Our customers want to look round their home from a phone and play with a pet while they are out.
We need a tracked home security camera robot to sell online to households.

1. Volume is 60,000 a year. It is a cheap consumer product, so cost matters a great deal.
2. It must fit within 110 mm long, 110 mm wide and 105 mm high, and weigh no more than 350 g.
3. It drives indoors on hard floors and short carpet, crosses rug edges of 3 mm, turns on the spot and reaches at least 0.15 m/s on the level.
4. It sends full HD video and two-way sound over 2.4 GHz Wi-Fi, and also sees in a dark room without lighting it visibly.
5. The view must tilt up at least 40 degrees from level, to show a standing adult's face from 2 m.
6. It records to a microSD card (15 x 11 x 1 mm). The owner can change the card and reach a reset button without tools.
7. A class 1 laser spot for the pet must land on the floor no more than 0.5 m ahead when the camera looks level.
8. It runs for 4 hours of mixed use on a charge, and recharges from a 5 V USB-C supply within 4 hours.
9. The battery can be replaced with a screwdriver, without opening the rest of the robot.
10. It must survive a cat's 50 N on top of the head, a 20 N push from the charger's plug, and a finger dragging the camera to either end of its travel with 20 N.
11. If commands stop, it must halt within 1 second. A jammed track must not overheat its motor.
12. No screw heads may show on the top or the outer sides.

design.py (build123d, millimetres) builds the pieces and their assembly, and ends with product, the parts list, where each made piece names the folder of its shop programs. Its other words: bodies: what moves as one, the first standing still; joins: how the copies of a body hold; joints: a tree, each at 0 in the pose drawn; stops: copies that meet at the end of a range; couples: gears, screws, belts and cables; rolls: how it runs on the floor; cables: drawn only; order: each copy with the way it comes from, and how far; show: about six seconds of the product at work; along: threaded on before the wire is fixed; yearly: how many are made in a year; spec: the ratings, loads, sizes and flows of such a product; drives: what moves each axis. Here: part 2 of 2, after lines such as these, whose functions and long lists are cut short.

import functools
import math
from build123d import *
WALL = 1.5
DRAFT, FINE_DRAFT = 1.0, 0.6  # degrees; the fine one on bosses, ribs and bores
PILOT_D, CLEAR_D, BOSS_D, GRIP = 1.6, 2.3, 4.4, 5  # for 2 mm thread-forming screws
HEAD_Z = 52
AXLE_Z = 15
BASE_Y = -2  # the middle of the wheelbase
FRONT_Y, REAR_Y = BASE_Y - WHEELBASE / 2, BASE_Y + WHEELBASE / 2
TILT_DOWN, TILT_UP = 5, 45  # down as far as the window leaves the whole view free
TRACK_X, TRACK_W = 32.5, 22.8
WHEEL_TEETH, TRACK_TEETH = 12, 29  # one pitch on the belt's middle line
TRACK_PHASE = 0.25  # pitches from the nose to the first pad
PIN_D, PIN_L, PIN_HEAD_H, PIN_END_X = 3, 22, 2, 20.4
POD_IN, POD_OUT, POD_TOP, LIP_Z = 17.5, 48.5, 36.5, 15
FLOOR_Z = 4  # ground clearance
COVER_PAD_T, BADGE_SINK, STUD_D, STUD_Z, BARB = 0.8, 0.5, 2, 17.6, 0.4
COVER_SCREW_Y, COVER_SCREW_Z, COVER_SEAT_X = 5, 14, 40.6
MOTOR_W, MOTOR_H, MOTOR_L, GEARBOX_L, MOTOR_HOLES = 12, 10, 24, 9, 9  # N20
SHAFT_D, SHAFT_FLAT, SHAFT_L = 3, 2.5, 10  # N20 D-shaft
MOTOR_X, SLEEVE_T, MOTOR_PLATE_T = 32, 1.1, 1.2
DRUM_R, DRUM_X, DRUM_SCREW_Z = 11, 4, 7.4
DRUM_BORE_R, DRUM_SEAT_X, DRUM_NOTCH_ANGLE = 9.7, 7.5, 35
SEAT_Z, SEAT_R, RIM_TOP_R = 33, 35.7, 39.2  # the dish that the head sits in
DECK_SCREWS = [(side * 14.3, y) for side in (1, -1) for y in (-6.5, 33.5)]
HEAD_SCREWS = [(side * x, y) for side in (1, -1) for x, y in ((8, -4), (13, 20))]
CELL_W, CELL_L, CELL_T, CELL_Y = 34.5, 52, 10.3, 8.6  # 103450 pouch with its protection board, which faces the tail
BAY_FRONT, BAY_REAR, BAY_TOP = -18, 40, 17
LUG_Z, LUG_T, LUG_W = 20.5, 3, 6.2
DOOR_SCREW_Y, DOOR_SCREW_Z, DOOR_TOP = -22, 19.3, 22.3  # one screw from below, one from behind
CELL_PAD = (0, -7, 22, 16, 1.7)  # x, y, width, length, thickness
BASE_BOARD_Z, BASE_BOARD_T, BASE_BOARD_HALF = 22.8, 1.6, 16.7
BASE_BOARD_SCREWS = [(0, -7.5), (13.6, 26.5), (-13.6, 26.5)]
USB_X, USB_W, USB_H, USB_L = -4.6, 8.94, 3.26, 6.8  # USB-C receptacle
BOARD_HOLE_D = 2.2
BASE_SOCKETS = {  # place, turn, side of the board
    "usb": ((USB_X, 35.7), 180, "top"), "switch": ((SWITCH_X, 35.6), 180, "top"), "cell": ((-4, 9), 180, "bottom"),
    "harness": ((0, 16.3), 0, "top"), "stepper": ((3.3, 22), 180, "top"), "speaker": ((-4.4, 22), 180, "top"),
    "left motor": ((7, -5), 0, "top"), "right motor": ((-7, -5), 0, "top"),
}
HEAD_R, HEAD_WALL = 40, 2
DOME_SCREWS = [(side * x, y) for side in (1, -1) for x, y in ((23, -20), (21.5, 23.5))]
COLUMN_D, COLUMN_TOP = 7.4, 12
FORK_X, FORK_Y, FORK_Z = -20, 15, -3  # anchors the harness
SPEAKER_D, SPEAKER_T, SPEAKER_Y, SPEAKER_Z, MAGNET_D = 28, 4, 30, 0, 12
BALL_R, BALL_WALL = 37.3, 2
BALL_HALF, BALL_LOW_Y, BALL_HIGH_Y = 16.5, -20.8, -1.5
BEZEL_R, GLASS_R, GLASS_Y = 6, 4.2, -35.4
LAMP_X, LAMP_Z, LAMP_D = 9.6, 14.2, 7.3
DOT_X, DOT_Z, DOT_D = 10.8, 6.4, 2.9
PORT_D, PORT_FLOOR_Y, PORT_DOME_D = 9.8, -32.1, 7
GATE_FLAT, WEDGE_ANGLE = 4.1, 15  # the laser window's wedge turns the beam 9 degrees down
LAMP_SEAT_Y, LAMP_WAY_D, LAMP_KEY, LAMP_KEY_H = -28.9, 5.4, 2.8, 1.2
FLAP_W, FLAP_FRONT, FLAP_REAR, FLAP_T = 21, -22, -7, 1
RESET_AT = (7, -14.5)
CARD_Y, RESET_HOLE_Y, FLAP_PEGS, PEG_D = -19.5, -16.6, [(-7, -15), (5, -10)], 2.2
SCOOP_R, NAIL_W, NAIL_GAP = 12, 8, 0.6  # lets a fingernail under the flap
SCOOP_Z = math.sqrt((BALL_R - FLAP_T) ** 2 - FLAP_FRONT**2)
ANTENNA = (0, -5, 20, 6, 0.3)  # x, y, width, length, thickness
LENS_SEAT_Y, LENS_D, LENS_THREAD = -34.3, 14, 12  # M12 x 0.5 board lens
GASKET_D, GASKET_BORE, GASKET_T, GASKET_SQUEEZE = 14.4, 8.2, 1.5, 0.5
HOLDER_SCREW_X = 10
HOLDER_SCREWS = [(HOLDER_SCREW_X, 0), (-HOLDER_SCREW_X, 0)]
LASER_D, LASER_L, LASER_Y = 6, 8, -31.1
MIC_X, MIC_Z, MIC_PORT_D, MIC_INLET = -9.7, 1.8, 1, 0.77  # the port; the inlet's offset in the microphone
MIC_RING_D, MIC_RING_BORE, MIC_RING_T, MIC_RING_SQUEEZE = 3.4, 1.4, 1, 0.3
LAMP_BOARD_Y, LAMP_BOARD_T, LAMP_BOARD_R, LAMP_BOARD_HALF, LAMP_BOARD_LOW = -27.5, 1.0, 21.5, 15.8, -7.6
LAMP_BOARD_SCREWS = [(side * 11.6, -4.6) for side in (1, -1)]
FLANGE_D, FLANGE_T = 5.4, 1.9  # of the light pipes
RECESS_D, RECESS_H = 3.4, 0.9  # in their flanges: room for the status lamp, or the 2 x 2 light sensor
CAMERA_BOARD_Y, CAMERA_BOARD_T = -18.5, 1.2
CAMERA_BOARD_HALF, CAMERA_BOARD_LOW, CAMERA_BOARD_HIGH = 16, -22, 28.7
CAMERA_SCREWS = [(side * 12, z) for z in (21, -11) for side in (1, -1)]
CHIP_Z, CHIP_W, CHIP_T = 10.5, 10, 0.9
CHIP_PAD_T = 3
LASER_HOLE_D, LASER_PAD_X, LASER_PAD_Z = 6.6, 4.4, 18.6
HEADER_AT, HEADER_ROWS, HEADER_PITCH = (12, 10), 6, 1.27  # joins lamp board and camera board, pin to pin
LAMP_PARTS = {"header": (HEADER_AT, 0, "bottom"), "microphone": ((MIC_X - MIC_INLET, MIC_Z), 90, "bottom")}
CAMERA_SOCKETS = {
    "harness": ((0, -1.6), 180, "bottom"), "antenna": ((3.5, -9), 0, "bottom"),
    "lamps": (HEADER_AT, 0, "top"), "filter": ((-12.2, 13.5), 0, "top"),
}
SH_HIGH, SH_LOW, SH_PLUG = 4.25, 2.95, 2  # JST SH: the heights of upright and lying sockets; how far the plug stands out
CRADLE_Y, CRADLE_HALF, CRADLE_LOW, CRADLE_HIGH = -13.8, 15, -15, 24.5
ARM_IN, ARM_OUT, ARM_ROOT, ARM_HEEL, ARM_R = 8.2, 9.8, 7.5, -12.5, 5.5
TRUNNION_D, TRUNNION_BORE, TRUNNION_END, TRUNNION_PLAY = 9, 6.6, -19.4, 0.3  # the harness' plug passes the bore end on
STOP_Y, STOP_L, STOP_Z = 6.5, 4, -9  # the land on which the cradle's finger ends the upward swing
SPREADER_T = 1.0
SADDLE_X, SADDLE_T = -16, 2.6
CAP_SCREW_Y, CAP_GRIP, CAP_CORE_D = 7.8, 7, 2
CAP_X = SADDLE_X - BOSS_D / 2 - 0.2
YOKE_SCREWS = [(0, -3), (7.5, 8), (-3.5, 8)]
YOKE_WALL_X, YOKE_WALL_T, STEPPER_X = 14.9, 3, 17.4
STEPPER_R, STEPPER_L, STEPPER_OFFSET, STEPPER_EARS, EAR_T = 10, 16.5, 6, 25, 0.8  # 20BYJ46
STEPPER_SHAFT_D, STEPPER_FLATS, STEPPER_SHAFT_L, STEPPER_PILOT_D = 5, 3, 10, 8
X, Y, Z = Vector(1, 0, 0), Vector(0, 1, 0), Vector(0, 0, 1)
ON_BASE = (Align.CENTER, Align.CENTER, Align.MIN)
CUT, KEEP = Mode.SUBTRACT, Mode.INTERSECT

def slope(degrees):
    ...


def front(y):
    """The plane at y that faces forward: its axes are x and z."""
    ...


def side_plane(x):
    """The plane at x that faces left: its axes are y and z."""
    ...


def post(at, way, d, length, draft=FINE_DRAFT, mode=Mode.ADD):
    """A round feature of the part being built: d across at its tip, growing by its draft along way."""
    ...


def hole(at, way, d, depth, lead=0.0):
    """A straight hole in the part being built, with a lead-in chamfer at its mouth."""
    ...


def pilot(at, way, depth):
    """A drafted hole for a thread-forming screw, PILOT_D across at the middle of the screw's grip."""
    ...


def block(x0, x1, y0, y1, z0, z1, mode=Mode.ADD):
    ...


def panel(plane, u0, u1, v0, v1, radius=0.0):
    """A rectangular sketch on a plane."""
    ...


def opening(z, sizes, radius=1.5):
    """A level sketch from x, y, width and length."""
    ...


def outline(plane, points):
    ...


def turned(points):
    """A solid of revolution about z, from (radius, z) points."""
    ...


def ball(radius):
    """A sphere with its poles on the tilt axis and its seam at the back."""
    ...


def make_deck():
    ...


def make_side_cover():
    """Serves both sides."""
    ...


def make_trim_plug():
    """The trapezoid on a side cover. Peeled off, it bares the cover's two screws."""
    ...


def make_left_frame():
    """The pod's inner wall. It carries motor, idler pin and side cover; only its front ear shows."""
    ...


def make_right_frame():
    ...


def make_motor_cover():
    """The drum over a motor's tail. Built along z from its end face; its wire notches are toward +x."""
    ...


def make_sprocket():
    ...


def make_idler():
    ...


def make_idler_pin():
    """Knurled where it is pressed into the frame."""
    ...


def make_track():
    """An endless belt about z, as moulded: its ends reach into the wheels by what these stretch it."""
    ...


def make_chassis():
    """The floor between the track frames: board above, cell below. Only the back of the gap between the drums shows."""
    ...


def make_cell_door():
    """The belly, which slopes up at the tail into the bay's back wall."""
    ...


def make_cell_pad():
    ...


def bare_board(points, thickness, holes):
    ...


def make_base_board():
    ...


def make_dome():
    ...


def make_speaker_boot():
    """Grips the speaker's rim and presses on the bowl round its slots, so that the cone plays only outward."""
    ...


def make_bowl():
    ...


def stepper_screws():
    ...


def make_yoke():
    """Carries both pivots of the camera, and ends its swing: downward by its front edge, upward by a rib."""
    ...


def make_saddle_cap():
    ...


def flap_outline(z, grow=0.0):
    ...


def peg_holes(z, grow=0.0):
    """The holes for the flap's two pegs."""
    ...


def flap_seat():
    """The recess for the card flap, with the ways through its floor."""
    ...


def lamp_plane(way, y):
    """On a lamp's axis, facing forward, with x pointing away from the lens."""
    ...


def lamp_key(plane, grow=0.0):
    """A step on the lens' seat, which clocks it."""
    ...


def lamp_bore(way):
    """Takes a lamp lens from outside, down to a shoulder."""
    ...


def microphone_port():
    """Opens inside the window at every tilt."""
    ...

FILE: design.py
@functools.cache
def make_camera_face():
    dot_y, mic_y = LAMP_BOARD_Y - FLANGE_T - 0.2, LAMP_BOARD_Y - MIC_RING_T + MIC_RING_SQUEEZE
    with BuildPart() as inside:
        post((0, LENS_SEAT_Y, 0), -Y, LENS_D + 1.2, 3, 0)
        post((0, LASER_Y, LAMP_Z), -Y, PORT_D + 2.2, 6)
        post((0, LAMP_BOARD_Y - 0.3, LAMP_Z), -Y, LASER_D + 2.4, 4)
        post((MIC_X, mic_y, MIC_Z), -Y, MIC_RING_D + 0.2, 9)
        post(((MIC_X - DOT_X) / 2, dot_y, (MIC_Z + DOT_Z) / 2), -Y, 2.4, 8)  # a web between two tubes
        for way in (1, -1):  # the lamps' tubes stand on the board, and keep their light from the sensor
            post((way * LAMP_X, LAMP_BOARD_Y, LAMP_Z), -Y, LAMP_D + 2.1, 9)
            post((way * DOT_X, dot_y, DOT_Z), -Y, DOT_D + 2.3, 8)
        for places, y in ((LAMP_BOARD_SCREWS, LAMP_BOARD_Y), (CAMERA_SCREWS, CAMERA_BOARD_Y)):
            for x, z in places:
                post((x, y, z), -Y, BOSS_D, y + BALL_R)
        for x, z in CAMERA_SCREWS:
            pilot((x, CAMERA_BOARD_Y, z), -Y, 11.5)
        add(ball(BALL_R - 1), mode=KEEP)
    with BuildPart() as face:
        add(ball(BALL_R))
        add(ball(BALL_R - BALL_WALL), mode=CUT)
        extrude(panel(front(BALL_HIGH_Y), -BALL_HALF, BALL_HALF, -45, 45), 40, taper=DRAFT, mode=KEEP)
        block(-20, 20, BALL_LOW_Y, 0, -40, 0, CUT)
        add(inside.part)
        with Locations(front(0)):
            bezel = [(0, 30), (GLASS_R - 0.5, 30), (GLASS_R - 0.5, -GLASS_Y), (GLASS_R + 0.1, -GLASS_Y), (GLASS_R + 0.1, 36.1), (BEZEL_R - 0.8, 36.7), (BEZEL_R - 0.4, 36.7), (BEZEL_R - 0.2, 36.3), (BEZEL_R + 0.3, 37.3), (0, 38)]
            add(turned(bezel), mode=CUT)
        with BuildPart(mode=CUT):
            post((0, PORT_FLOOR_Y, LAMP_Z), -Y, PORT_D, 6, 2)
            for low in (1.2, -PORT_D - 1.2):  # two keys clock the window's wedge, and the stub of its gate lies between them
                block(low, low + PORT_D, PORT_FLOOR_Y - 1.2, PORT_FLOOR_Y, 0, LAMP_Z - GATE_FLAT - 0.1, CUT)
        hole((0, LAMP_BOARD_Y - 0.3, LAMP_Z), -Y, LASER_D + 0.2, LAMP_BOARD_Y - 0.3 - LASER_Y, 0.3)
        hole((0, LASER_Y, LAMP_Z), -Y, 4, 2)
        add(microphone_port(), mode=CUT)
        for way in (1, -1):
            add(lamp_bore(way), mode=CUT)
            hole((way * LAMP_X, LAMP_BOARD_Y, LAMP_Z), -Y, LAMP_WAY_D, LAMP_BOARD_Y - LAMP_SEAT_Y)
            post((way * DOT_X, -BALL_R, DOT_Z), Y, DOT_D, 10, mode=CUT)
        for x, z in LAMP_BOARD_SCREWS:
            pilot((x, LAMP_BOARD_Y, z), -Y, 6)
        add(flap_seat(), mode=CUT)
        post((0, FLAP_FRONT, SCOOP_Z + SCOOP_R), -Y, 2 * SCOOP_R, 4, 3, CUT)
    return face.part


def nail_gap():
    """Under the flap's front edge."""
    with BuildPart() as gap:
        block(-NAIL_W / 2, NAIL_W / 2, FLAP_FRONT - 1, FLAP_FRONT + 2, SCOOP_Z - 2, SCOOP_Z + NAIL_GAP)
    return gap.part


@functools.cache
def make_card_flap():
    """Covers the card slot and the reset button. Its front folds back, while two barbed pegs keep it on the face."""
    (x, y), inner = RESET_AT, BALL_R - BALL_WALL
    with BuildPart() as relief:
        with BuildSketch(Plane.XY.offset(25)):
            with Locations((0, -18.4)):
                Ellipse(4, 1.7)
            with Locations((-0.5, -12.6)):
                SlotOverall(7.5, 2.6)
            with Locations((x - 0.5, y - 4)):
                SlotOverall(4.6, 0.9, rotation=90)
            with Locations((x, y)):
                Circle(2.3)
                Circle(1.6, mode=CUT)
        extrude(amount=15)
        add(ball(BALL_R - 0.4), mode=CUT)
    with BuildPart() as plugs:
        extrude(peg_holes(25, -0.05), 15)
        add(ball(BALL_R - 0.6), mode=KEEP)
        add(ball(inner - 0.2), mode=CUT)
    with BuildPart() as barbs:
        with Locations(*[(u, v, math.sqrt(inner**2 - u**2 - v**2)) for u, v in FLAP_PEGS]):
            add(turned([(0, -2.2), (0.8, -2.2), (PEG_D / 2 + BARB, -1.1), (PEG_D / 2 + BARB, 1.2), (0, 1.2)]))
        add(ball(inner - 0.02), mode=KEEP)
    with BuildPart() as flap:
        extrude(flap_outline(25), 15)
        add(ball(BALL_R), mode=KEEP)
        add(ball(BALL_R - FLAP_T), mode=CUT)
        add(plugs.part)
        add(barbs.part)
        add(relief.part, mode=CUT)
        add(nail_gap(), mode=CUT)
    return flap.part


@functools.cache
def make_lamp_lens():
    """Stands on a shoulder of the face, over a white and an infrared LED. Its front follows the ball, with a sunk, frosted square that spreads the light."""
    centre = (-math.hypot(LAMP_X, LAMP_Z), 0, LAMP_SEAT_Y)
    with BuildPart() as square:
        extrude(panel(Plane.XY, -1.7, 1.7, -1.7, 1.7).rotate(Axis.Z, 45), 10)
        add(ball(BALL_R - 0.6).moved(Location(centre)), mode=CUT)
    with BuildPart() as lens:
        post((0, 0, 0), Z, LAMP_D - 0.2, 8, -FINE_DRAFT)
        add(ball(BALL_R - 0.1).moved(Location(centre)), mode=KEEP)
        extrude(lamp_key(Plane.XY, 0.1), LAMP_KEY_H + 0.1, mode=CUT)
        add(turned([(0, 0), (1.7, 0), (1, 1), (0, 1)]), mode=CUT)
        add(square.part, mode=CUT)
    return lens.part


@functools.cache
def make_light_pipe():
    tip = math.sqrt(BALL_R**2 - DOT_X**2 - DOT_Z**2) + LAMP_BOARD_Y - 0.1  # clears the dome as the camera tilts
    with BuildPart() as pipe:
        post((0, 0, tip), -Z, DOT_D - 0.2, tip - FLANGE_T)
        fillet(pipe.edges().group_by(Axis.Z)[-1], 0.7)
        post((0, 0, 0), Z, FLANGE_D, FLANGE_T, 0)
        hole((0, 0, 0), Z, RECESS_D, RECESS_H, 0.3)
    return pipe.part


@functools.cache
def make_laser_window():
    """Domed, but a wedge between two flats where the beam passes: the spot lies on the floor 0.4 m ahead at level gaze, and 0.25 m at the lower stop."""
    radius = PORT_DOME_D / 2
    with BuildPart() as hollow:
        add(turned([(0, 0), (radius - 1.3, 0), (radius - 2.3, 2), (0, 2)]))
        split(bisect_by=Plane.XY.offset(1.3).rotated((WEDGE_ANGLE, 0, 0)), keep=Keep.BOTTOM)
    with BuildPart() as pane:
        with BuildSketch(Plane.XZ):
            with BuildLine():
                Polyline((1, 2.8), (0, 2.8), (0, 0), (PORT_D / 2 - 0.1, 0), (PORT_D / 2 - 0.1, 1.2), (radius, 1.2), (radius - 0.1, 1.7))
                TangentArc((1, 2.8), (radius - 0.1, 1.7), tangent=(1, -0.1))
            make_face()
        revolve(axis=Axis.Z)
        add(hollow.part, mode=CUT)
        block(-PORT_D, PORT_D, -PORT_D, -GATE_FLAT, 0, 3, CUT)  # takes the gate, and keeps the wedge's thick side down
    return pane.part


def make_lens_gasket():
    with BuildPart() as gasket:
        Cylinder(GASKET_D / 2, GASKET_T, align=ON_BASE)
        Cylinder(GASKET_BORE / 2, GASKET_T, align=ON_BASE, mode=CUT)
    return gasket.part


def lamp_board_outline():
    """An arch over the lens."""
    rim = [(x, math.sqrt(LAMP_BOARD_R**2 - x * x)) for x in (LAMP_BOARD_HALF, 9.4, 3.4)]
    left = [(4.2, 7.6), (7.7, 3.6), (7.7, LAMP_BOARD_LOW), (LAMP_BOARD_HALF, LAMP_BOARD_LOW), *rim]
    return left + [(-x, y) for x, y in reversed(left)]


def make_lamp_board():
    return bare_board(lamp_board_outline(), LAMP_BOARD_T, [(0, LAMP_Z, LASER_HOLE_D), (MIC_X, MIC_Z, 0.5), *[(x, z, BOARD_HOLE_D) for x, z in LAMP_BOARD_SCREWS]])


def camera_board_outline():
    half, low, high = CAMERA_BOARD_HALF, CAMERA_BOARD_LOW, CAMERA_BOARD_HIGH
    left = [(half - 2, low), (half, low + 2), (half, high - 5.2), (half / 2, high)]
    return left + [(-x, y) for x, y in reversed(left)]


def make_camera_board():
    return bare_board(camera_board_outline(), CAMERA_BOARD_T, [(x, z, BOARD_HOLE_D) for x, z in CAMERA_SCREWS + HOLDER_SCREWS])


def arm_profile(x, finger):
    with BuildSketch(side_plane(x)) as sketch:
        Polygon((CRADLE_Y - WALL, ARM_HEEL), (CRADLE_Y, ARM_HEEL), (1.5, 0.2 - ARM_R), (0, ARM_R), (CRADLE_Y - WALL, ARM_ROOT), align=None)
        Circle(ARM_R)
        if finger:
            heel, toe = (Vector(y, STOP_Z).rotate(Axis.Z, TILT_UP) for y in (STOP_Y, STOP_Y + STOP_L))
            Polygon((0, -ARM_R), (heel.X, heel.Y), (toe.X, toe.Y), (toe.X - 1.4, toe.Y + 1.6), (0, ARM_R), align=None)
    return sketch.sketch


def stepper_socket(x):
    """For the stepper's shaft, 5 mm with flats 3 across. The camera is nose-heavy at every tilt, which takes up the play."""
    with BuildSketch(side_plane(x)) as sketch:
        Circle(STEPPER_SHAFT_D / 2 + 0.06)
        Rectangle(6, STEPPER_FLATS + 0.12, mode=KEEP)
    return sketch.sketch


@functools.cache
def make_cradle():
    """Holds the camera between the stepper's shaft and a hollow trunnion."""
    back, hub_end = CAMERA_BOARD_Y + CAMERA_BOARD_T, YOKE_WALL_X - YOKE_WALL_T - 0.1
    with BuildPart() as cradle:
        with BuildSketch(front(CRADLE_Y)):
            for low, high in ((CRADLE_LOW, -ARM_ROOT), (17.5, CRADLE_HIGH)):
                with Locations((0, (low + high) / 2)):
                    RectangleRounded(2 * CRADLE_HALF, high - low, 2.5)
            with Locations((0, 4)):
                Rectangle(2 * ARM_OUT, 30)
            with Locations((0, CHIP_Z)):  # shuts the thermal pad in
                RectangleRounded(CHIP_W + 0.6, CHIP_W + 0.6, 1, mode=CUT)
            with Locations((0, -4.5)):  # for the harness' plug
                RectangleRounded(2 * ARM_IN - 1.6, 15, 1, mode=CUT)
        extrude(amount=WALL)
        for way in (1, -1):
            extrude(arm_profile(way * ARM_OUT, way < 0), 2.2, dir=X * -way)
        tip = STOP_Y + STOP_L + 4
        lean = (tip - CRADLE_Y) * slope(DRAFT)
        extrude(outline(Plane.XY, [(-ARM_IN + lean, CRADLE_Y), (ARM_IN - lean, CRADLE_Y), (ARM_IN, tip), (-ARM_IN, tip)]), -ARM_HEEL + 1, both=True, mode=CUT)
        post((hub_end, 0, 0), -X, 2 * ARM_R - 1, hub_end - ARM_OUT, DRAFT)
        extrude(stepper_socket(hub_end), -6, mode=CUT)
        post((hub_end - 0.3, 0, 0), X, STEPPER_SHAFT_D, 0.3, 45, CUT)
        post((SADDLE_X + 0.4, 0, 0), X, 2 * ARM_R - 0.5, -SADDLE_X - 0.4 - ARM_OUT)
        post((TRUNNION_END, 0, 0), X, TRUNNION_D, SADDLE_X + 0.4 - TRUNNION_END, 0)
        post((-ARM_IN + 1, 0, 0), -X, TRUNNION_BORE, 14, mode=CUT)
        post((TRUNNION_END + 0.4, 0, 0), -X, TRUNNION_BORE, 0.4, 45, CUT)  # spares the wires
        for x, z in CAMERA_SCREWS:
            post((x, back, z), Y, BOSS_D + 0.2, CRADLE_Y - WALL - back, DRAFT)
            hole((x, back, z), Y, CLEAR_D, CRADLE_Y - back)
    return cradle.part


def spreader_outline():
    """Corner points of the heat spreader."""
    left = [(ARM_IN - 1.2, 1), (ARM_IN - 1.2, ARM_ROOT + 1), (CRADLE_HALF + 0.5, ARM_ROOT + 1), (CRADLE_HALF + 0.5, CRADLE_HIGH + 0.5)]
    return left + [(-x, y) for x, y in reversed(left)]


def make_heat_spreader():
    with BuildPart() as spreader:
        with BuildSketch() as sketch:
            Polygon(*spreader_outline(), align=None)
            fillet(sketch.vertices(), 1)
            with Locations(*CAMERA_SCREWS[:2]):
                Circle(CLEAR_D / 2, mode=CUT)
        extrude(amount=SPREADER_T)
    return spreader.part


def make_thermal_pad():
    with BuildPart() as pad:
        extrude(opening(0, (0, 0, CHIP_W, CHIP_W), 1), CHIP_PAD_T)
    return pad.part


# ---------------------------------------------------------------- bought parts


def make_screw(length):
    """Pan-head thread-forming screw, 2 mm."""
    return turned([(0, -length), (0.2, -length), (1, 1.6 - length), (1, 0), (1.9, 0), (1.9, 0.96), (1.3, 1.66), (0, 1.66)])


def make_motor_screw():
    """ISO 7045 M1.6 x 3."""
    return turned([(0, -3), (0.6, -3), (0.8, -2.8), (0.8, 0), (1.6, 0), (1.6, 0.58), (1, 1.3), (0, 1.3)])


def make_door_screw():
    """Countersunk thread-forming screw, 2 x 8."""
    return turned([(0, -8), (0.2, -8), (1, -6.8), (1, -1), (1.9, -0.1), (1.9, 0), (0, 0)])


def make_gear_motor():
    with BuildPart() as motor:
        with BuildSketch(Plane.XY.offset(-GEARBOX_L)):
            Circle(MOTOR_W / 2)
            Rectangle(MOTOR_W, MOTOR_H, mode=KEEP)
        extrude(amount=GEARBOX_L - MOTOR_L)
        block(-MOTOR_W / 2, MOTOR_W / 2, -MOTOR_H / 2, MOTOR_H / 2, -GEARBOX_L, 0)
        post((0, 0, 0), Z, 4, 0.7, 0)
        post((0, 0, -MOTOR_L), -Z, 4.5, 1, 0)
        hole((0, 0, 0.7), -Z, SHAFT_D + 0.04, 6)
        for way in (1, -1):
            hole((way * MOTOR_HOLES / 2, 0, 0), -Z, 1.6, 2.6)
            block(way * 4.5 - 0.15, way * 4.5 + 0.15, -0.75, 0.75, -MOTOR_L - 1.5, -MOTOR_L)
    return motor.part


def make_gear_motor_shaft():
    with BuildPart() as shaft:
        post((0, 0, -5.2), Z, SHAFT_D, SHAFT_L + 5.2, 0)
        block(SHAFT_FLAT - SHAFT_D / 2, 2, -2, 2, 2, SHAFT_L, CUT)
    return shaft.part


def make_stepper():
    with BuildPart() as stepper:
        post((STEPPER_OFFSET, 0, 0), -Z, 2 * STEPPER_R, STEPPER_L, 0)
        with BuildSketch():
            with Locations((STEPPER_OFFSET, 0)):
                SlotCenterToCenter(STEPPER_EARS, 5.5, rotation=90)
            with Locations(*stepper_screws()):
                Circle(CLEAR_D / 2, mode=CUT)
        extrude(amount=-EAR_T)
        block(STEPPER_OFFSET + 7, STEPPER_OFFSET + STEPPER_R + 3, -5.5, 5.5, -13, -0.5)
        post((0, 0, 0), Z, STEPPER_PILOT_D, 1.5, 0)
        hole((0, 0, 1.5), -Z, STEPPER_SHAFT_D + 0.04, 6)
    return stepper.part


def make_stepper_shaft():
    with BuildPart() as shaft:
        post((0, 0, -4.4), Z, STEPPER_SHAFT_D, STEPPER_SHAFT_L + 4.4, 0)
        for low in (STEPPER_FLATS / 2, -STEPPER_FLATS / 2 - 2):
            block(-3, 3, low, low + 2, STEPPER_SHAFT_L - 6, STEPPER_SHAFT_L, CUT)
    return shaft.part


def make_cell():
    with BuildPart() as cell:
        Box(CELL_W, CELL_L, CELL_T, align=ON_BASE)
        fillet(cell.edges().filter_by(Axis.Y), 2)
    return cell.part


def make_speaker():
    radius = SPEAKER_D / 2
    return turned([(0, -0.6), (radius - 2.4, -0.9), (radius - 2, 0), (radius, 0), (radius, -SPEAKER_T), (MAGNET_D / 2, -SPEAKER_T), (MAGNET_D / 2, -SPEAKER_T - 1), (0, -SPEAKER_T - 1)])


def make_lens_holder():
    """With the switched infrared filter. z = 0 lies on the camera board."""
    with BuildPart() as holder:
        extrude(opening(0, (0, 0, 16, 16), 1), 5)
        with BuildSketch():
            SlotCenterToCenter(2 * HOLDER_SCREW_X, 4.4)
        extrude(amount=5.5)
        post((0, 0, 0), Z, LENS_D, 10, 0)
        extrude(opening(0, (0, 0, 12.5, 12.5), 0.5), 2.5, mode=CUT)
        hole((0, 0, 10), -Z, LENS_THREAD, 7)
        hole((0, 0, 0), Z, 7, 4)
        for way in (1, -1):
            hole((way * HOLDER_SCREW_X, 0, 0), Z, PILOT_D, 5.5)
    return holder.part


def make_lens():
    """z = 0 is the shoulder that the gasket lies on."""
    return turned([(0, -10.5), (LENS_THREAD / 2, -10.5), (LENS_THREAD / 2, -3.6), (LENS_D / 2, -3.6), (LENS_D / 2, 0), (3.5, 0), (3.5, 1.6), (2, 2), (0, 2.05)])


def make_lens_glass():
    """Domed like a watch glass, and evenly thick."""
    with BuildPart() as glass:
        with BuildSketch(Plane.XZ):
            with BuildLine():
                Line((0, 1.6), (0, 0.9))
                TangentArc((0, 0.9), (GLASS_R - 0.5, 0.15), tangent=(1, 0))
                Polyline((GLASS_R - 0.5, 0.15), (GLASS_R - 0.5, 0), (GLASS_R, 0), (GLASS_R, 0.7))
                TangentArc((0, 1.6), (GLASS_R, 0.7), tangent=(1, 0))
            make_face()
        revolve(axis=Axis.Z)
    return glass.part


def make_laser():
    return turned([(0, -0.8), (1, -0.8), (1, 0), (LASER_D / 2, 0), (LASER_D / 2, -LASER_L), (0, -LASER_L)])


def make_microphone():
    """MEMS, 2.65 x 3.5, with its inlet toward the board."""
    with BuildPart() as microphone:
        Box(2.65, 3.5, 1, align=ON_BASE)
        hole((0, -MIC_INLET, 0), Z, 0.35, 0.3)
    return microphone.part


def make_microphone_ring():
    return turned([(MIC_RING_BORE / 2, 0), (MIC_RING_D / 2, 0), (MIC_RING_D / 2, MIC_RING_T), (MIC_RING_BORE / 2, MIC_RING_T)])


def make_antenna():
    """As it lies under the crown of the camera face."""
    with BuildPart() as antenna:
        extrude(opening(25, ANTENNA, 0.5), 15)
        add(ball(BALL_R - BALL_WALL), mode=KEEP)
        add(ball(BALL_R - BALL_WALL - ANTENNA[4]), mode=CUT)
    return antenna.part


def make_processor():
    """QFN-88."""
    with BuildPart() as chip:
        Box(CHIP_W, CHIP_W, CHIP_T, align=ON_BASE)
    return chip.part


def make_upright_socket(ways):
    """JST SH, with its plug. Like the other sockets it stands on its footprint's origin."""
    half = ways / 2 + 1
    with BuildPart() as socket:
        block(-half, half, -1, 1.9, 0, SH_HIGH)
        block(-half + 0.5, half - 0.5, -0.5, 1.4, SH_HIGH, SH_HIGH + SH_PLUG)
    return socket.part


def make_lying_socket(ways):
    """JST SH, with its plug, which points to -y."""
    half = ways / 2 + 1
    with BuildPart() as socket:
        block(-half, half, -2.55, 1.7, 0, SH_LOW)
        block(-half + 0.5, half - 0.5, -2.55 - SH_PLUG, -2.55, 0.5, SH_LOW - 0.5)
    return socket.part


def header_pins(z, width):
    with BuildSketch(Plane.XY.offset(z)) as sketch:
        with GridLocations(HEADER_PITCH, HEADER_PITCH, 2, HEADER_ROWS):
            Rectangle(width, width)
    return sketch.sketch


def make_lamp_header():
    """Two rows of 1.27 mm pitch."""
    with BuildPart() as header:
        Box(3.4, HEADER_ROWS * HEADER_PITCH, 3.3, align=ON_BASE)
        extrude(header_pins(3.3, 0.4), 3.3)
    return header.part


def make_lamp_socket():
    with BuildPart() as socket:
        Box(3.1, HEADER_ROWS * HEADER_PITCH + 0.4, 4.4, align=ON_BASE)
        extrude(header_pins(4.4, 0.7), -3.6, mode=CUT)
    return socket.part


def make_cell_socket():
    """JST PH, five ways, with its plug."""
    with BuildPart() as socket:
        block(-1.95, 9.95, -6.25, 1.35, 0, 4.8)
        block(-1.9, 9.9, -8.3, -6.25, 0.4, 4.4)
    return socket.part


def make_usb_socket():
    """USB Type-C receptacle: the mouth is 8.34 x 2.56."""
    mouth = Plane(origin=(0, -USB_L / 2, USB_H / 2), x_dir=X, z_dir=Y)
    with BuildPart() as socket:
        with BuildSketch(mouth):
            RectangleRounded(USB_W, USB_H, 1.3)
        extrude(amount=USB_L)
        with BuildSketch(mouth):
            RectangleRounded(8.34, 2.56, 1.1)
        extrude(amount=6.2, mode=CUT)
        block(-3.35, 3.35, -1.6, USB_L / 2, USB_H / 2 - 0.35, USB_H / 2 + 0.35)
    return socket.part


def make_power_switch():
    with BuildPart() as switch:
        block(-3.35, 3.35, -1.6, 1, 0, 1.5)
        block(0.1, 1.4, -4.8, -1.6, 0.3, 1.4)
    return switch.part


def make_antenna_socket():
    """U.FL, with its plug."""
    with BuildPart() as socket:
        block(-0.85, 1.75, -1.3, 1.3, 0, 0.35)
        post((0.45, 0, 0), Z, 2.6, 2.3, 0)
        block(0.45, 3.2, -0.7, 0.7, 1.2, 2.3)
    return socket.part


def at(point, z_dir, x_dir=None):
    return Location(Plane(origin=point, z_dir=z_dir, x_dir=x_dir))


HEAD = Pos(0, 0, HEAD_Z)
SIDES = (1, -1)  # left, right
WHEEL_TURN = TRACK_PHASE * 360 / WHEEL_TEETH  # brings the grooves under the teeth
CAMERA_BACK = CAMERA_BOARD_Y + CAMERA_BOARD_T


def forward(x, y, z):
    """In the head, facing forward."""
    return HEAD * at((x, y, z), -Y, X)


def on_axle(way, x, y):
    """On an axle, facing outward, with its own x pointing to the tail."""
    return at((way * x, y, AXLE_Z), X * way, Y)


def on_board(board, thickness, place, turn, side):
    return board * Pos(*place, thickness * (side == "top")) * Rot(0, 0, turn) * Rot(0, 180 * (side == "bottom"), 0)


BASE_BOARD, LAMP_BOARD, CAMERA_BOARD = Pos(0, 0, BASE_BOARD_Z), forward(0, LAMP_BOARD_Y + LAMP_BOARD_T, 0), forward(0, CAMERA_BACK, 0)
ON_BASE_BOARD = {name: on_board(BASE_BOARD, BASE_BOARD_T, *socket) for name, socket in BASE_SOCKETS.items()}
ON_CAMERA_BOARD = {name: on_board(CAMERA_BOARD, CAMERA_BOARD_T, *socket) for name, socket in CAMERA_SOCKETS.items()}
ON_LAMP_BOARD = {name: on_board(LAMP_BOARD, LAMP_BOARD_T, *part) for name, part in LAMP_PARTS.items()}

if __name__ == "__main__":
    short_screw, screw, deck_screw, cradle_screw = map(make_screw, (6, 8, 10, 12))
    motor_screw, door_screw = make_motor_screw(), make_door_screw()
    gear_motor, gear_motor_shaft, idler_pin = make_gear_motor(), make_gear_motor_shaft(), make_idler_pin()
    stepper_place = HEAD * at((STEPPER_X, 0, 0), -X, Y)
    assembly = Compound(children=[
        Location() * make_chassis(),  # Chassis-1
        Location() * make_deck(),  # Deck-1
        Location() * make_cell_door(),  # Cell door-1
        Location() * make_left_frame(),  # Left track frame-1
        Location() * make_right_frame(),  # Right track frame-1
        *[Pos(0, BASE_Y, 0) * Rot(0, 0, turn) * make_side_cover() for turn in (0, 180)],  # Side cover
        *[Pos(0, BASE_Y, 0) * Rot(0, 0, turn) * make_trim_plug() for turn in (0, 180)],  # Trim plug
        *[on_axle(way, DRUM_X, FRONT_Y) * make_motor_cover() for way in SIDES],  # Motor cover
        *[on_axle(way, MOTOR_X, FRONT_Y) * gear_motor for way in SIDES],  # Gear motor
        *[on_axle(way, MOTOR_X, FRONT_Y) * Rot(0, 0, way * WHEEL_TURN) * gear_motor_shaft for way in SIDES],  # Gear motor shaft
        *[on_axle(way, TRACK_X, FRONT_Y) * Rot(0, 0, way * WHEEL_TURN) * make_sprocket() for way in SIDES],  # Sprocket
        *[on_axle(way, TRACK_X, REAR_Y) * Rot(0, 0, -way * WHEEL_TURN) * make_idler() for way in SIDES],  # Idler
        *[on_axle(way, PIN_END_X, REAR_Y) * idler_pin for way in SIDES],  # Idler pin
        *[on_axle(way, TRACK_X, BASE_Y) * Rot(0, 0, 90 - way * 90) * make_track() for way in SIDES],  # Track
        Pos(0, CELL_Y, FLOOR_Z + WALL) * make_cell(),  # Cell-1
        Pos(*CELL_PAD[:2], BAY_TOP - CELL_PAD[4]) * make_cell_pad(),  # Cell pad-1
        BASE_BOARD * make_base_board(),  # Base board-1
        ON_BASE_BOARD["usb"] * make_usb_socket(),  # USB-C socket-1
        ON_BASE_BOARD["switch"] * make_power_switch(),  # Power switch-1
        ON_BASE_BOARD["cell"] * make_cell_socket(),  # Cell socket-1
        ON_BASE_BOARD["stepper"] * make_upright_socket(5),  # Stepper socket-1
        ON_BASE_BOARD["speaker"] * make_upright_socket(2),  # Speaker socket-1
        *[place * make_upright_socket(8) for place in (ON_BASE_BOARD["harness"], ON_CAMERA_BOARD["harness"])],  # Harness socket
        *[place * make_lying_socket(2) for place in (ON_BASE_BOARD["left motor"], ON_BASE_BOARD["right motor"], ON_CAMERA_BOARD["filter"])],  # Two-way socket
        ON_CAMERA_BOARD["lamps"] * make_lamp_socket(),  # Lamp socket-1
        ON_LAMP_BOARD["header"] * make_lamp_header(),  # Lamp header-1
        ON_CAMERA_BOARD["antenna"] * make_antenna_socket(),  # Antenna socket-1
        HEAD * make_bowl(),  # Bowl-1
        HEAD * make_dome(),  # Dome-1
        HEAD * make_yoke(),  # Yoke-1
        HEAD * Pos(CAP_X, 0, 0) * make_saddle_cap(),  # Saddle cap-1
        stepper_place * make_stepper(),  # Tilt stepper-1
        stepper_place * make_stepper_shaft(),  # Tilt stepper shaft-1
        HEAD * at((0, SPEAKER_Y, SPEAKER_Z), Y) * make_speaker(),  # Speaker-1
        HEAD * make_speaker_boot(),  # Speaker boot-1
        HEAD * make_antenna(),  # Antenna-1
        HEAD * make_camera_face(),  # Camera face-1
        HEAD * make_card_flap(),  # Card flap-1
        HEAD * make_cradle(),  # Cradle-1
        *[HEAD * Location(lamp_plane(way, LAMP_SEAT_Y)) * make_lamp_lens() for way in SIDES],  # Lamp lens
        forward(-DOT_X, LAMP_BOARD_Y, DOT_Z) * make_light_pipe(),  # Status light pipe-1
        forward(DOT_X, LAMP_BOARD_Y, DOT_Z) * make_light_pipe(),  # Sensor light pipe-1
        forward(0, PORT_FLOOR_Y, LAMP_Z) * make_laser_window(),  # Laser window-1
        forward(0, LASER_Y, LAMP_Z) * make_laser(),  # Laser-1
        ON_LAMP_BOARD["microphone"] * make_microphone(),  # Microphone-1
        forward(MIC_X, LAMP_BOARD_Y, MIC_Z) * make_microphone_ring(),  # Microphone ring-1
        forward(0, GLASS_Y, 0) * make_lens_glass(),  # Lens glass-1
        forward(0, LENS_SEAT_Y + GASKET_T, 0) * make_lens_gasket(),  # Lens gasket-1
        forward(0, LENS_SEAT_Y + GASKET_T - GASKET_SQUEEZE, 0) * make_lens(),  # Lens-1
        forward(0, CAMERA_BOARD_Y, 0) * make_lens_holder(),  # Lens holder-1
        LAMP_BOARD * make_lamp_board(),  # Lamp board-1
        CAMERA_BOARD * make_camera_board(),  # Camera board-1
        forward(0, CAMERA_BACK + CHIP_T, CHIP_Z) * make_processor(),  # Video processor-1
        forward(0, CRADLE_Y, CHIP_Z) * make_thermal_pad(),  # Thermal pad-1
        forward(0, CRADLE_Y + SPREADER_T, 0) * make_heat_spreader(),  # Heat spreader-1
        *[on_axle(way, MOTOR_X + MOTOR_PLATE_T, FRONT_Y + k * MOTOR_HOLES / 2) * motor_screw for way in SIDES for k in SIDES],  # Motor screw
        *[at((way * (DRUM_SEAT_X - WALL), FRONT_Y, AXLE_Z + k * DRUM_SCREW_Z), X * -way) * screw for way in SIDES for k in SIDES],  # Drum screw
        *[at((way * (COVER_SEAT_X + WALL), BASE_Y + k * COVER_SCREW_Y, COVER_SCREW_Z), X * way) * screw for way in SIDES for k in SIDES],  # Side cover screw
        *[Pos(x, y, BASE_BOARD_Z + BASE_BOARD_T) * short_screw for x, y in BASE_BOARD_SCREWS],  # Base board screw
        *[at((x, y, LUG_Z - WALL), -Z) * deck_screw for x, y in DECK_SCREWS],  # Deck screw

        *[place * door_screw for place in (at((0, DOOR_SCREW_Y, FLOOR_Z), -Z), at((0, BAY_REAR + WALL, DOOR_SCREW_Z), Y))],  # Door screw
        *[at((x, y, SEAT_Z - WALL), -Z) * screw for x, y in HEAD_SCREWS],  # Head screw
        *[at((x, y, SEAT_Z), -Z) * screw for x, y in YOKE_SCREWS],  # Yoke screw
        *[HEAD * at((x, y, COLUMN_TOP - WALL), -Z) * screw for x, y in DOME_SCREWS],  # Dome screw
        *[HEAD * Pos(CAP_X, k * CAP_SCREW_Y, WALL) * screw for k in SIDES],  # Cap screw
        *[HEAD * at((STEPPER_X + EAR_T, y, z), X) * short_screw for y, z in stepper_screws()],  # Stepper screw
        *[HEAD * at((x, CAMERA_BACK, z), Y) * short_screw for x, z in HOLDER_SCREWS],  # Holder screw
        *[HEAD * at((x, LAMP_BOARD_Y + LAMP_BOARD_T, z), Y) * short_screw for x, z in LAMP_BOARD_SCREWS],  # Lamp board screw
        *[HEAD * at((x, CRADLE_Y + SPREADER_T * (z > 0), z), Y) * cradle_screw for x, z in CAMERA_SCREWS],  # Cradle screw
    ])


def made(folder, material, finish, **more):
    return {"folder": folder, "material": material, "finish": finish, **more}


def copies(name, *numbers):
    return [f"{name}-{n}" for n in numbers]


def put(names, way=None, travel=None, **more):
    return {"put": names if isinstance(names, list) else [names], **({"from": list(way), "travel": travel} if way else {}), **more}


def track_unit(way, side):
    """The steps that build one track unit aside."""
    n, out = (1 if way > 0 else 2), X * way
    pair = (2 * n - 1, 2 * n)
    return {"group": f"{side.lower()} track unit", "steps": [
        put(f"{side} track frame-1"),
        put([f"Gear motor-{n}", f"Gear motor shaft-{n}"], -out, 40),
        put(copies("Motor screw", *pair), out, 10),
        put(f"Motor cover-{n}", -out, 16),
        put(copies("Drum screw", *pair), -out, 12),
        put(f"Sprocket-{n}", out, 26),
        put(f"Idler-{n}", out, 26),
        put(f"Idler pin-{n}", out, 28),
        put(f"Track-{n}", out, 26),  # stretched, to lift its teeth over the wheels' centre lands
        put(f"Side cover-{n}", out, 12),
        put(copies("Side cover screw", *pair), out, 16),
        put(f"Trim plug-{n}", out, 6),
    ]}


def plug(body, place, lying=False, leaving=True):
    """Where a lead leaves or enters the plug of a JST SH socket, and the step from one of its contacts to the next."""
    end, way = (Vector(0, -2.55 - SH_PLUG, SH_LOW / 2), -Y) if lying else (Vector(0, 0.45, SH_HIGH + SH_PLUG), Z)
    point, ahead, beside = ((place * Pos(end + step)).position for step in (Vector(), way, X))
    return body, point, (ahead - point) * (1 if leaving else -1), beside - point


def in_head(body, x, y, z, way, *step):
    return body, (x, y, HEAD_Z + z), way, *step


def lead(d, colours, *points):
    """Wires side by side through (body, place, direction) points; at each plug they fan out to its contacts, the first wire to contact 1."""
    wires, across, last = [{"d": d, "finish": f"{colour} rubber", "through": []} for colour in colours], X, Vector(points[0][2]).normalized()
    for body, point, way, *contacts in points:
        way = Vector(way).normalized()
        across -= (last + way) * (across.dot(way) / (1 + last.dot(way)))  # turns with the bend
        step = contacts[0] if contacts else across * d
        across, last = step.normalized(), way
        for k, wire in enumerate(wires):
            place = Vector(point) + step * (k - (len(wires) - 1) / 2)
            wire["through"].append([body, [round(v, 2) for v in place], [round(v, 2) for v in way]])
    return wires


def motor_lead(way, socket):
    """Over the cell bay beside the camera's swing, through the drum's upper notch and along the can to the motor's two tags."""
    notch, tags, out = way * (POD_IN - 2.2), way * (MOTOR_X - MOTOR_L - 1.85), Y.rotate(Axis.X, DRUM_NOTCH_ANGLE)
    wires = lead(
        0.6, PAIR, plug("base", ON_BASE_BOARD[socket], True), ("base", (way * 11.5, -12.5, 24.2), (way, -0.4, -0.7)), ("base", (notch, -17.5, 21.8), -Y),
        ("base", Vector(notch, FRONT_Y, AXLE_Z) + out * DRUM_R, -out), ("base", (way * 11, FRONT_Y + 7.3, AXLE_Z + 2.6), (-way, 0, -0.6)), ("base", (tags, FRONT_Y + 4.5, AXLE_Z), -Y),
    )
    wires[1]["through"].append(["base", [tags, FRONT_Y - 4.5, AXLE_Z], [0, -1, 0]])
    return wires


PAIR, CELL_TOP, CELL_END = ("red", "black"), FLOOR_Z + WALL + CELL_T, CELL_Y + CELL_L / 2
CELL_PLUG = (ON_BASE_BOARD["cell"] * Pos(4, -8.3, 2.4)).position
WHITE, BLACK, GREY = "#f2f3f5 plastic", "#1d1e21 plastic", "#b4b6bb plastic"
GEAR_MOTOR = "N20 gear motor 6 V 100:1 150 rpm, 0.67 A stalled, with 100 nF suppression capacitor"
STEPPER = "geared stepper motor 20BYJ46 5 V 85:1, 0.03 N m"
SHORT_SCREWS = ["Base board screw", "Stepper screw", "Holder screw", "Lamp board screw"]
SCREWS = ["Drum screw", "Side cover screw", "Head screw", "Yoke screw", "Dome screw", "Cap screw"]
BASE_TOP_PARTS = ["USB-C socket-1", "Power switch-1", "Harness socket-1", "Stepper socket-1", "Speaker socket-1", *copies("Two-way socket", 1, 2)]
CAMERA_FRONT_PARTS = ["Lamp socket-1", "Two-way socket-3"]
CAMERA_BACK_PARTS = ["Video processor-1", "Harness socket-2", "Antenna socket-1"]
LAMP_BACK_PARTS = ["Lamp header-1", "Microphone-1"]

product = {
    "name": "Tracked home camera robot",
    "yearly": 60000,
    "pieces": {
        "Chassis": made("chassis", "ABS", WHITE),
        "Deck": made("deck", "ABS", WHITE),
        "Cell door": made("cell_door", "ABS", WHITE),
        "Left track frame": made("left_frame", "ABS", WHITE),
        "Right track frame": made("right_frame", "ABS", WHITE),
        "Side cover": made("side_cover", "ABS", WHITE),
        "Trim plug": made("trim_plug", "silicone", "#f2f3f5 rubber"),
        "Motor cover": made("motor_cover", "ABS", WHITE),
        "Sprocket": made("sprocket", "acetal (POM)", BLACK),
        "Idler": made("idler", "acetal (POM)", BLACK),
        "Idler pin": made("idler_pin", "cold-heading steel C10C", "nickel"),
        "Track": made("track", "silicone", "#35363b rubber"),
        "Cell pad": made("cell_pad", "foam", "black foam"),
        "Base board": made("base_board", "FR4", "green"),
        "Bowl": made("bowl", "ABS", GREY),
        "Dome": made("dome", "PC-ABS", BLACK),
        "Yoke": made("yoke", "ABS", BLACK),
        "Saddle cap": made("saddle_cap", "ABS", BLACK),
        "Speaker boot": made("speaker_boot", "silicone", "#26272b rubber"),
        "Camera face": made("camera_face", "PC-ABS", BLACK),
        "Card flap": made("card_flap", "silicone", "#26272b rubber"),
        "Cradle": made("cradle", "PC-ABS", BLACK),
        "Lamp lens": made("lamp_lens", "acrylic", "#f4ef94 plastic"),
        "Status light pipe": made("light_pipe", "acrylic", "#d2202a plastic"),
        "Sensor light pipe": made("light_pipe", "acrylic", "#f4f4f8 plastic"),
        "Laser window": made("laser_window", "PC", "#0c0a0c plastic"),
        "Lens gasket": made("lens_gasket", "foam", "black foam"),
        "Lamp board": made("lamp_board", "FR4", "green"),
        "Camera board": made("camera_board", "FR4", "green"),
        "Thermal pad": made("thermal_pad", "silicone", "#7fa6c8 rubber"),
        "Heat spreader": made("heat_spreader", "aluminium 5052-H32", "aluminium"),
        "Gear motor": {"bought": GEAR_MOTOR, "finish": "zinc steel", "material": "steel", "grams": 9.3,
                       "threads": [{"male": False, "d": 1.6, "pitch": 0.35, "from": [k * MOTOR_HOLES / 2, 0, 0], "to": [k * MOTOR_HOLES / 2, 0, -2.6]} for k in SIDES]},
        "Gear motor shaft": {"bought": GEAR_MOTOR, "finish": "steel", "material": "steel", "grams": 0.7},
        "Tilt stepper": {"bought": STEPPER, "finish": "zinc steel", "material": "steel", "grams": 21},
        "Tilt stepper shaft": {"bought": STEPPER, "finish": "brass", "material": "brass", "grams": 2},
        "Cell": {"bought": "lithium polymer battery 103450, 3.7 V 2 Ah, 4 A discharge, with protection circuit and 10k NTC thermistor", "finish": "aluminium", "grams": 40},
        "Speaker": {"bought": "speaker 28 mm, 8 ohm 1 W", "finish": "black plastic", "grams": 6.5},
        "Antenna": {"bought": "self-adhesive flexible antenna 2.4 GHz with U.FL lead", "finish": "black plastic", "grams": 0.1},
        "Laser": {"bought": "laser module 650 nm class 1, 3 V 20 mA, 6 mm brass barrel", "finish": "brass", "material": "brass", "grams": 1.3},
        "Microphone": {"bought": "MEMS microphone SPH0641LU4H-1, 3.3 V", "finish": "steel", "grams": 0.03},
        "Microphone ring": {"bought": "self-adhesive acoustic vent, foam ring 3.4 x 1.4 x 1 with dust mesh", "finish": "black foam", "material": "foam", "grams": 0.01},
        "Lens glass": {"bought": "coated cover glass 8.4 mm", "finish": "#6f5fd8 plastic", "material": "glass", "grams": 0.15},
        "Lens": {"bought": "board lens M12 x 0.5, 2.8 mm, 118 degrees", "finish": "black plastic", "grams": 4,
                 "threads": [{"male": True, "d": LENS_THREAD, "pitch": 0.5, "from": [0, 0, -3.6], "to": [0, 0, -10.5]}]},
        "Lens holder": {"bought": "M12 lens holder with switched infrared filter, 3.3 V", "finish": "black plastic", "material": "PC", "grams": 2.5,
                        "threads": [{"male": False, "d": LENS_THREAD, "pitch": 0.5, "from": [0, 0, 10], "to": [0, 0, 3]}]},
        # Processor, image sensor and Wi-Fi module have their pins grouped by function, not after a maker's data sheet
        "Video processor": {"bought": "video processor chip with 64 MB memory, QFN-88, 0.5 W", "finish": "black plastic", "grams": 0.25},
        "USB-C socket": {"bought": "USB-C receptacle, 6 pins, 5 V 3 A", "finish": "steel", "material": "steel", "grams": 0.6},
        "Power switch": {"bought": "slide switch with 3 mm side knob, 12 V 50 mA", "finish": "black plastic", "grams": 0.1},
        # Each socket of a lead is drawn with its plug in it, though the plug belongs to the lead and goes in last
        "Cell socket": {"bought": "JST PH connector S5B-PH-K with keyed plug, two contacts of 2 A a pole, 4 A", "finish": "white plastic", "grams": 0.6},
        "Harness socket": {"bought": "JST SH connector BM08B-SRSS with keyed plug, 1 A", "finish": "white plastic", "grams": 0.25},
        "Stepper socket": {"bought": "JST SH connector BM05B-SRSS with keyed plug, 1 A", "finish": "white plastic", "grams": 0.17},
        "Speaker socket": {"bought": "JST SH connector BM02B-SRSS with keyed plug, 1 A", "finish": "white plastic", "grams": 0.1},
        "Two-way socket": {"bought": "JST SH connector SM02B-SRSS with keyed plug, 1 A", "finish": "white plastic", "grams": 0.1},
        "Lamp socket": {"bought": "board-to-board socket 2 x 6, pitch 1.27, 1 A", "finish": "black plastic", "grams": 0.2},
        "Lamp header": {"bought": "board-to-board pin header 2 x 6, pitch 1.27, 1 A", "finish": "black plastic", "grams": 0.15},
        "Antenna socket": {"bought": "U.FL coaxial connector with plug", "finish": "brass", "material": "brass", "grams": 0.08},
        **{name: {"bought": "TAPPING 2x6"} for name in SHORT_SCREWS},
        **{name: {"bought": "TAPPING 2x8"} for name in SCREWS},
        "Deck screw": {"bought": "TAPPING 2x10"},
        "Cradle screw": {"bought": "TAPPING 2x12"},
        "Motor screw": {"bought": "ISO7045 M1.6x3, with nylon locking patch"},  # a liquid lock would crack the ABS
        "Door screw": {"bought": "countersunk thread-forming screw 2x8", "finish": "zinc steel", "material": "steel", "grams": 0.18,
                       "threads": [{"male": True, "d": 2, "pitch": -0.9, "from": [0, 0, -1], "to": [0, 0, -8]}]},
    },
    "bodies": {
        "base": ["Chassis-1"],
        "left sprocket": ["Sprocket-1", "Gear motor shaft-1"],
        "right sprocket": ["Sprocket-2", "Gear motor shaft-2"],
        "left idler": ["Idler-1"],
        "right idler": ["Idler-2"],
        "camera": ["Camera face-1", "Card flap-1", "Cradle-1", "Tilt stepper shaft-1", "Lamp lens-1", "Lamp lens-2", "Status light pipe-1", "Sensor light pipe-1", "Laser window-1", "Laser-1",
                   "Microphone ring-1", "Antenna-1", "Lens glass-1", "Lens gasket-1", "Lens-1", "Lens holder-1", "Lamp board-1", "Camera board-1", "Thermal pad-1", "Heat spreader-1",
                   *CAMERA_FRONT_PARTS, *CAMERA_BACK_PARTS, *LAMP_BACK_PARTS,
                   *copies("Holder screw", 1, 2), *copies("Lamp board screw", 1, 2), *copies("Cradle screw", 1, 2, 3, 4)],
    },
    "joins": [
        ["Sprocket-1", "Gear motor shaft-1", "press"], ["Sprocket-2", "Gear motor shaft-2", "press"],
        ["Idler pin-1", "Left track frame-1", "press"], ["Idler pin-2", "Right track frame-1", "press"],  # knurled
        ["Cell pad-1", "Chassis-1", "glue"], ["Speaker-1", "Bowl-1", "glue"], ["Speaker boot-1", "Speaker-1", "press"], ["Antenna-1", "Camera face-1", "glue"],
        ["Trim plug-1", "Side cover-1", "snap"], ["Trim plug-2", "Side cover-2", "snap"], ["Card flap-1", "Camera face-1", "snap"],
        ["Microphone ring-1", "Lamp board-1", "glue"], ["Lens-1", "Lens holder-1", "glue"], ["Lamp lens-1", "Camera face-1", "glue"], ["Lamp lens-2", "Camera face-1", "glue"],
        ["Laser window-1", "Camera face-1", "glue"], ["Laser-1", "Camera face-1", "glue"], ["Lens glass-1", "Camera face-1", "glue"], ["Lens gasket-1", "Camera face-1", "glue"],
        *[[part, "Base board-1", "solder"] for part in [*BASE_TOP_PARTS, "Cell socket-1"]],
        *[[part, "Camera board-1", "solder"] for part in CAMERA_FRONT_PARTS + CAMERA_BACK_PARTS],
        *[[part, "Lamp board-1", "solder"] for part in LAMP_BACK_PARTS],
    ],
    "joints": [
        {"name": "left drive", "type": "hinge", "on": "base", "moves": "left sprocket", "at": [TRACK_X, FRONT_Y, AXLE_Z], "axis": [1, 0, 0]},
        {"name": "right drive", "type": "hinge", "on": "base", "moves": "right sprocket", "at": [-TRACK_X, FRONT_Y, AXLE_Z], "axis": [1, 0, 0]},
        {"name": "left idler", "type": "hinge", "on": "base", "moves": "left idler", "at": [TRACK_X, REAR_Y, AXLE_Z], "axis": [1, 0, 0]},
        {"name": "right idler", "type": "hinge", "on": "base", "moves": "right idler", "at": [-TRACK_X, REAR_Y, AXLE_Z], "axis": [1, 0, 0]},
        {"name": "camera tilt", "type": "hinge", "on": "base", "moves": "camera", "at": [0, 0, HEAD_Z], "axis": [-1, 0, 0], "range": [-TILT_DOWN, TILT_UP]},
    ],
    "stops": [{"joint": "camera tilt", "at": angle, "between": ["Cradle-1", "Yoke-1"]} for angle in (-TILT_DOWN, TILT_UP)],
    "couples": [
        {"follows": "left idler", "drive": "left drive", "between": ["Idler-1", "Sprocket-1"], "belt": "Track-1"},
        {"follows": "right idler", "drive": "right drive", "between": ["Idler-2", "Sprocket-2"], "belt": "Track-2"},
    ],
    "rolls": {"along": [0, -1, 0], "wheels": [["left drive", "Sprocket-1"], ["right drive", "Sprocket-2"]]},
    "drives": [  # The gear motors' peak is that at the driver's full current limit, their rated torque that at half of it, and their speed that without load.
        {"joint": "left drive", "by": ["Gear motor-1", "Gear motor shaft-1"], "rated": 0.035, "peak": 0.08, "speed": 900},
        {"joint": "right drive", "by": ["Gear motor-2", "Gear motor shaft-2"], "rated": 0.035, "peak": 0.08, "speed": 900},
        {"joint": "camera tilt", "by": ["Tilt stepper-1", "Tilt stepper shaft-1"], "rated": 0.025, "peak": 0.03, "speed": 30},
    ],
    # Rails: VBUS 5 V 2 A from the USB-C socket. It feeds the robot through a Schottky diode, while a MOSFET parts the cell from the load;
    #   so the BQ24090 has only the cell on it: it charges with 0.8 A, watches the thermistor and stops at 80 mA or after 10 h. The tracks stay still while the robot is plugged in.
    #   VBAT 3.7 V 4 A from the protected cell (2 + 2 cores and the thermistor's), through a resettable fuse. All loads at their peaks take 11 W: 3.7 A from a half-full cell, which then gives 3.0 V.
    #   VSYS 2.8 to 4.9 V 4 A from either of them, through the MOSFET that the power switch works; so this cuts every drive.
    #   From VSYS: +6V 0.7 A, 1 A at peak (MT3608) for the motors; +5V 0.7 A (a second MT3608, down to 2.5 V in) for the head;
    #   +3V3 0.1 A (MIC5504) for the ATtiny1616, whose watchdog stops motors after 0.5 s without a command.
    #   In the camera, from +5V through the harness (2 + 3 cores): +3V3 0.8 A, +1V8 0.2 A and +0V8 0.6 A (TLV62569); the sensor's +2V8 and +1V2, 50 mA each (MIC5504).
    # Gear motors: DRV8847, chopped at 0.4 A and braked by shorting; one pair each, twisted, but drawn side by side
    #   The controller halves that limit through the driver's TRQ pin and grants the whole for 0.5 s in 10 at most, so that a jammed track can't overheat its motor.
    # Tilt stepper: ULN2003, 0.1 A a coil, 5 cores; it homes against the lower stop and counts steps.
    # Speaker: PAM8302, one pair; its sound and the serial link take the harness' other 3 cores.
    # White lamps, infrared lamps and laser: MOSFETs on the lamp board, from +3V3. Status lamp, light sensor and microphone: pins of the processor.
    #   A header joins the two boards as the camera board goes in; the laser's two leads are soldered into the lamp board before that.
    # Infrared filter: DRV8837, one pair, plugged in on the bare board. Antenna: coaxial lead; it tilts with the camera, so the dome carries no wire.
    # The three leads to the head have a loop, which pulls out far enough to plug them in with the deck lifted.
    # The cell's lead is 50 mm long and lies in a loop under the base board, but is drawn straight
    "cables": [
        *lead(0.55, ("red", "red", "black", "black", "yellow", "green", "white", "black"),
              plug("base", ON_BASE_BOARD["harness"]), in_head("base", 0, 16.7, 9, Z), in_head("base", -5, 16.7, 14, -X), in_head("base", -10, 16.7, 7, -Z),
              in_head("base", FORK_X + 1.5, FORK_Y, FORK_Z, -X), in_head("base", FORK_X - 1.5, FORK_Y, FORK_Z, -X),
              in_head("base", -28.5, 7.5, -1.5, (0, -1, 0.2)), in_head("camera", TRUNNION_END - 0.6, 0, 0, X), in_head("camera", -ARM_IN, 0, 0, X),
              in_head("camera", -1.5, -4.5, -1, (0.7, -1, -0.2)), plug("camera", ON_CAMERA_BOARD["harness"], leaving=False)),
        *lead(0.8, ["grey"], in_head("camera", 0, ANTENNA[1], BALL_R - BALL_WALL - 1.1, (1, 0, -0.3)), in_head("camera", 5.5, -8, 27, -Z), in_head("camera", 5.5, -9, -3, -Z),
              in_head("camera", 0, -9, -8, -X), in_head("camera", -3.5, -12.5, -9, -Y), in_head("camera", 0.3, CAMERA_BACK + 1.8, -9, X)),
        *motor_lead(1, "left motor"), *motor_lead(-1, "right motor"),
        *lead(0.7, ("red", "orange", "yellow", "pink", "blue"), plug("base", ON_BASE_BOARD["stepper"]), in_head("base", 1.5, 21, 12, Z), in_head("base", 6, 20.5, 16.5, X),
              in_head("base", 10.5, 19.5, 9, -Z), in_head("base", STEPPER_X + 0.5, 17.4, -1, X)),
        *lead(0.6, PAIR, plug("base", ON_BASE_BOARD["speaker"]), in_head("base", -4, 21, 10, Z), in_head("base", -7, 21, 13, -X),
              in_head("base", -10, 21, 9, -Z), in_head("base", -9, SPEAKER_Y - SPEAKER_T, 3, Y)),
        *lead(1, ("red", "black", "yellow", "black", "red"), ("base", (0, CELL_END, CELL_TOP - 2.5), (0, 1, 1), X * 2), ("base", (0, CELL_END - 2, CELL_TOP + 0.6), -Y, X * 2),
              ("base", (0, CELL_END - 5, CELL_TOP + 0.6), -Y, X * 2), ("base", CELL_PLUG, -Y, X * 2)),
        *[lead(0.5, [colour], in_head("camera", way, LASER_Y + LASER_L, LAMP_Z + 0.8, Y), in_head("camera", way * 2.7, -20.7, 16.8, (way, 0, 1)),
               in_head("camera", way * LASER_PAD_X, LAMP_BOARD_Y + LAMP_BOARD_T, LASER_PAD_Z, -Y))[0] for way, colour in zip(SIDES, PAIR)],
        *lead(0.5, PAIR, plug("camera", ON_CAMERA_BOARD["filter"], True), in_head("camera", -13.5, -21.5, 6.5, (-0.3, -0.5, -1)), in_head("camera", -8, -22.5, 4.5, X)),
    ],
    "spec": {
        "grams": 300, "size": [97, 95, 92], "volts": 3.7, "watts": 1.8, "run_hours": 4,
        "loads": [
            {"on": "Dome-1", "newtons": 50, "way": [0, 0, -1], "at": [0, 5, HEAD_Z + HEAD_R]},  # a cat's weight
            {"on": "USB-C socket-1", "newtons": 20, "way": [0, -1, 0]},  # the charger's plug
            {"joint": "camera tilt", "newtons": 20},  # a finger that drags the camera against a stop
        ],
    },
    "order": [
        {"group": "camera board", "steps": [
            put("Camera board-1"), put(CAMERA_BACK_PARTS, Y, 8), put(CAMERA_FRONT_PARTS, -Y, 8), put("Lens holder-1", -Y, 8), put(copies("Holder screw", 1, 2), Y, 10), put("Lens-1", -Y, 10),
        ]},
        {"group": "lamp board", "steps": [put("Lamp board-1"), put(LAMP_BACK_PARTS, Y, 5), put("Microphone ring-1", -Y, 5)]},
        {"group": "base board", "steps": [put("Base board-1"), put(BASE_TOP_PARTS, Z, 8), put("Cell socket-1", -Z, 8)]},
        {"group": "camera", "steps": [
            put("Camera face-1"),
            put(["Lens glass-1", "Laser window-1", "Lamp lens-1", "Lamp lens-2"], -Y, 10),
            put(["Lens gasket-1", "Laser-1", "Status light pipe-1", "Sensor light pipe-1"], Y, 36), put("Antenna-1", path=[[0, 0, -4], [0, 12, 0]]),
            put("@lamp board", Y, 28), put(copies("Lamp board screw", 1, 2), Y, 32),
            put("@camera board", Y, 36), put("Cradle-1", Y, 18), put("Thermal pad-1", Y, 30), put("Heat spreader-1", Y, 28), put(copies("Cradle screw", 1, 2, 3, 4), Y, 36),
            put("Card flap-1", Z, 10),
        ]},
        {"group": "tilt unit", "steps": [
            put("Yoke-1"), put("@camera", path=[[0, -1.5, 6], [0, -45, 0]]), put("Saddle cap-1", path=[[0, 0, 6], [-20, 0, 0]]), put(copies("Cap screw", 1, 2), Z, 45),
            put(["Tilt stepper-1", "Tilt stepper shaft-1"], X, 14), put(copies("Stepper screw", 1, 2), X, 24),
        ]},
        {"group": "speaker", "steps": [put("Speaker-1"), put("Speaker boot-1", Y, 6)]},
        {"group": "head", "steps": [
            put("Bowl-1"), put("@speaker", Z, 32), put("@tilt unit", Z, 45), put(copies("Yoke screw", 1, 2, 3), -Z, 22),
            put("Dome-1", path=[[0, 0, 1.5], [0, -1.7, 6], [0, 0, 48]]), put(copies("Dome screw", 1, 2, 3, 4), -Z, 48),
        ]},
        {"group": "top", "steps": [put("Deck-1"), put("@head", Z, 20), put(copies("Head screw", 1, 2, 3, 4), -Z, 25)]},
        track_unit(1, "Left"), track_unit(-1, "Right"),
        put("Chassis-1"), put("Cell pad-1", -Z, 15),
        put("@left track unit", Z, 30), put("@right track unit", Z, 30),
        put("@base board", Z, 12), put(copies("Base board screw", 1, 2, 3), Z, 14),
        put("@top", Z, 20), put(copies("Deck screw", 1, 2, 3, 4), -Z, 30),
        put("Cell-1", -Z, 18), put("Cell door-1", -Z, 24), put("Door screw-1", -Z, 12), put("Door screw-2", Y, 12),
    ],
    "show": [
        {"move": {"roll": 120}, "seconds": 1.5},
        {"move": {"camera tilt": TILT_UP}, "seconds": 1.5},
        {"light": True, "seconds": 0.5},
        {"move": {"camera tilt": -TILT_DOWN}, "seconds": 1.5},
        {"move": {"roll": 0, "camera tilt": 0}, "seconds": 1.5},
    ],
}
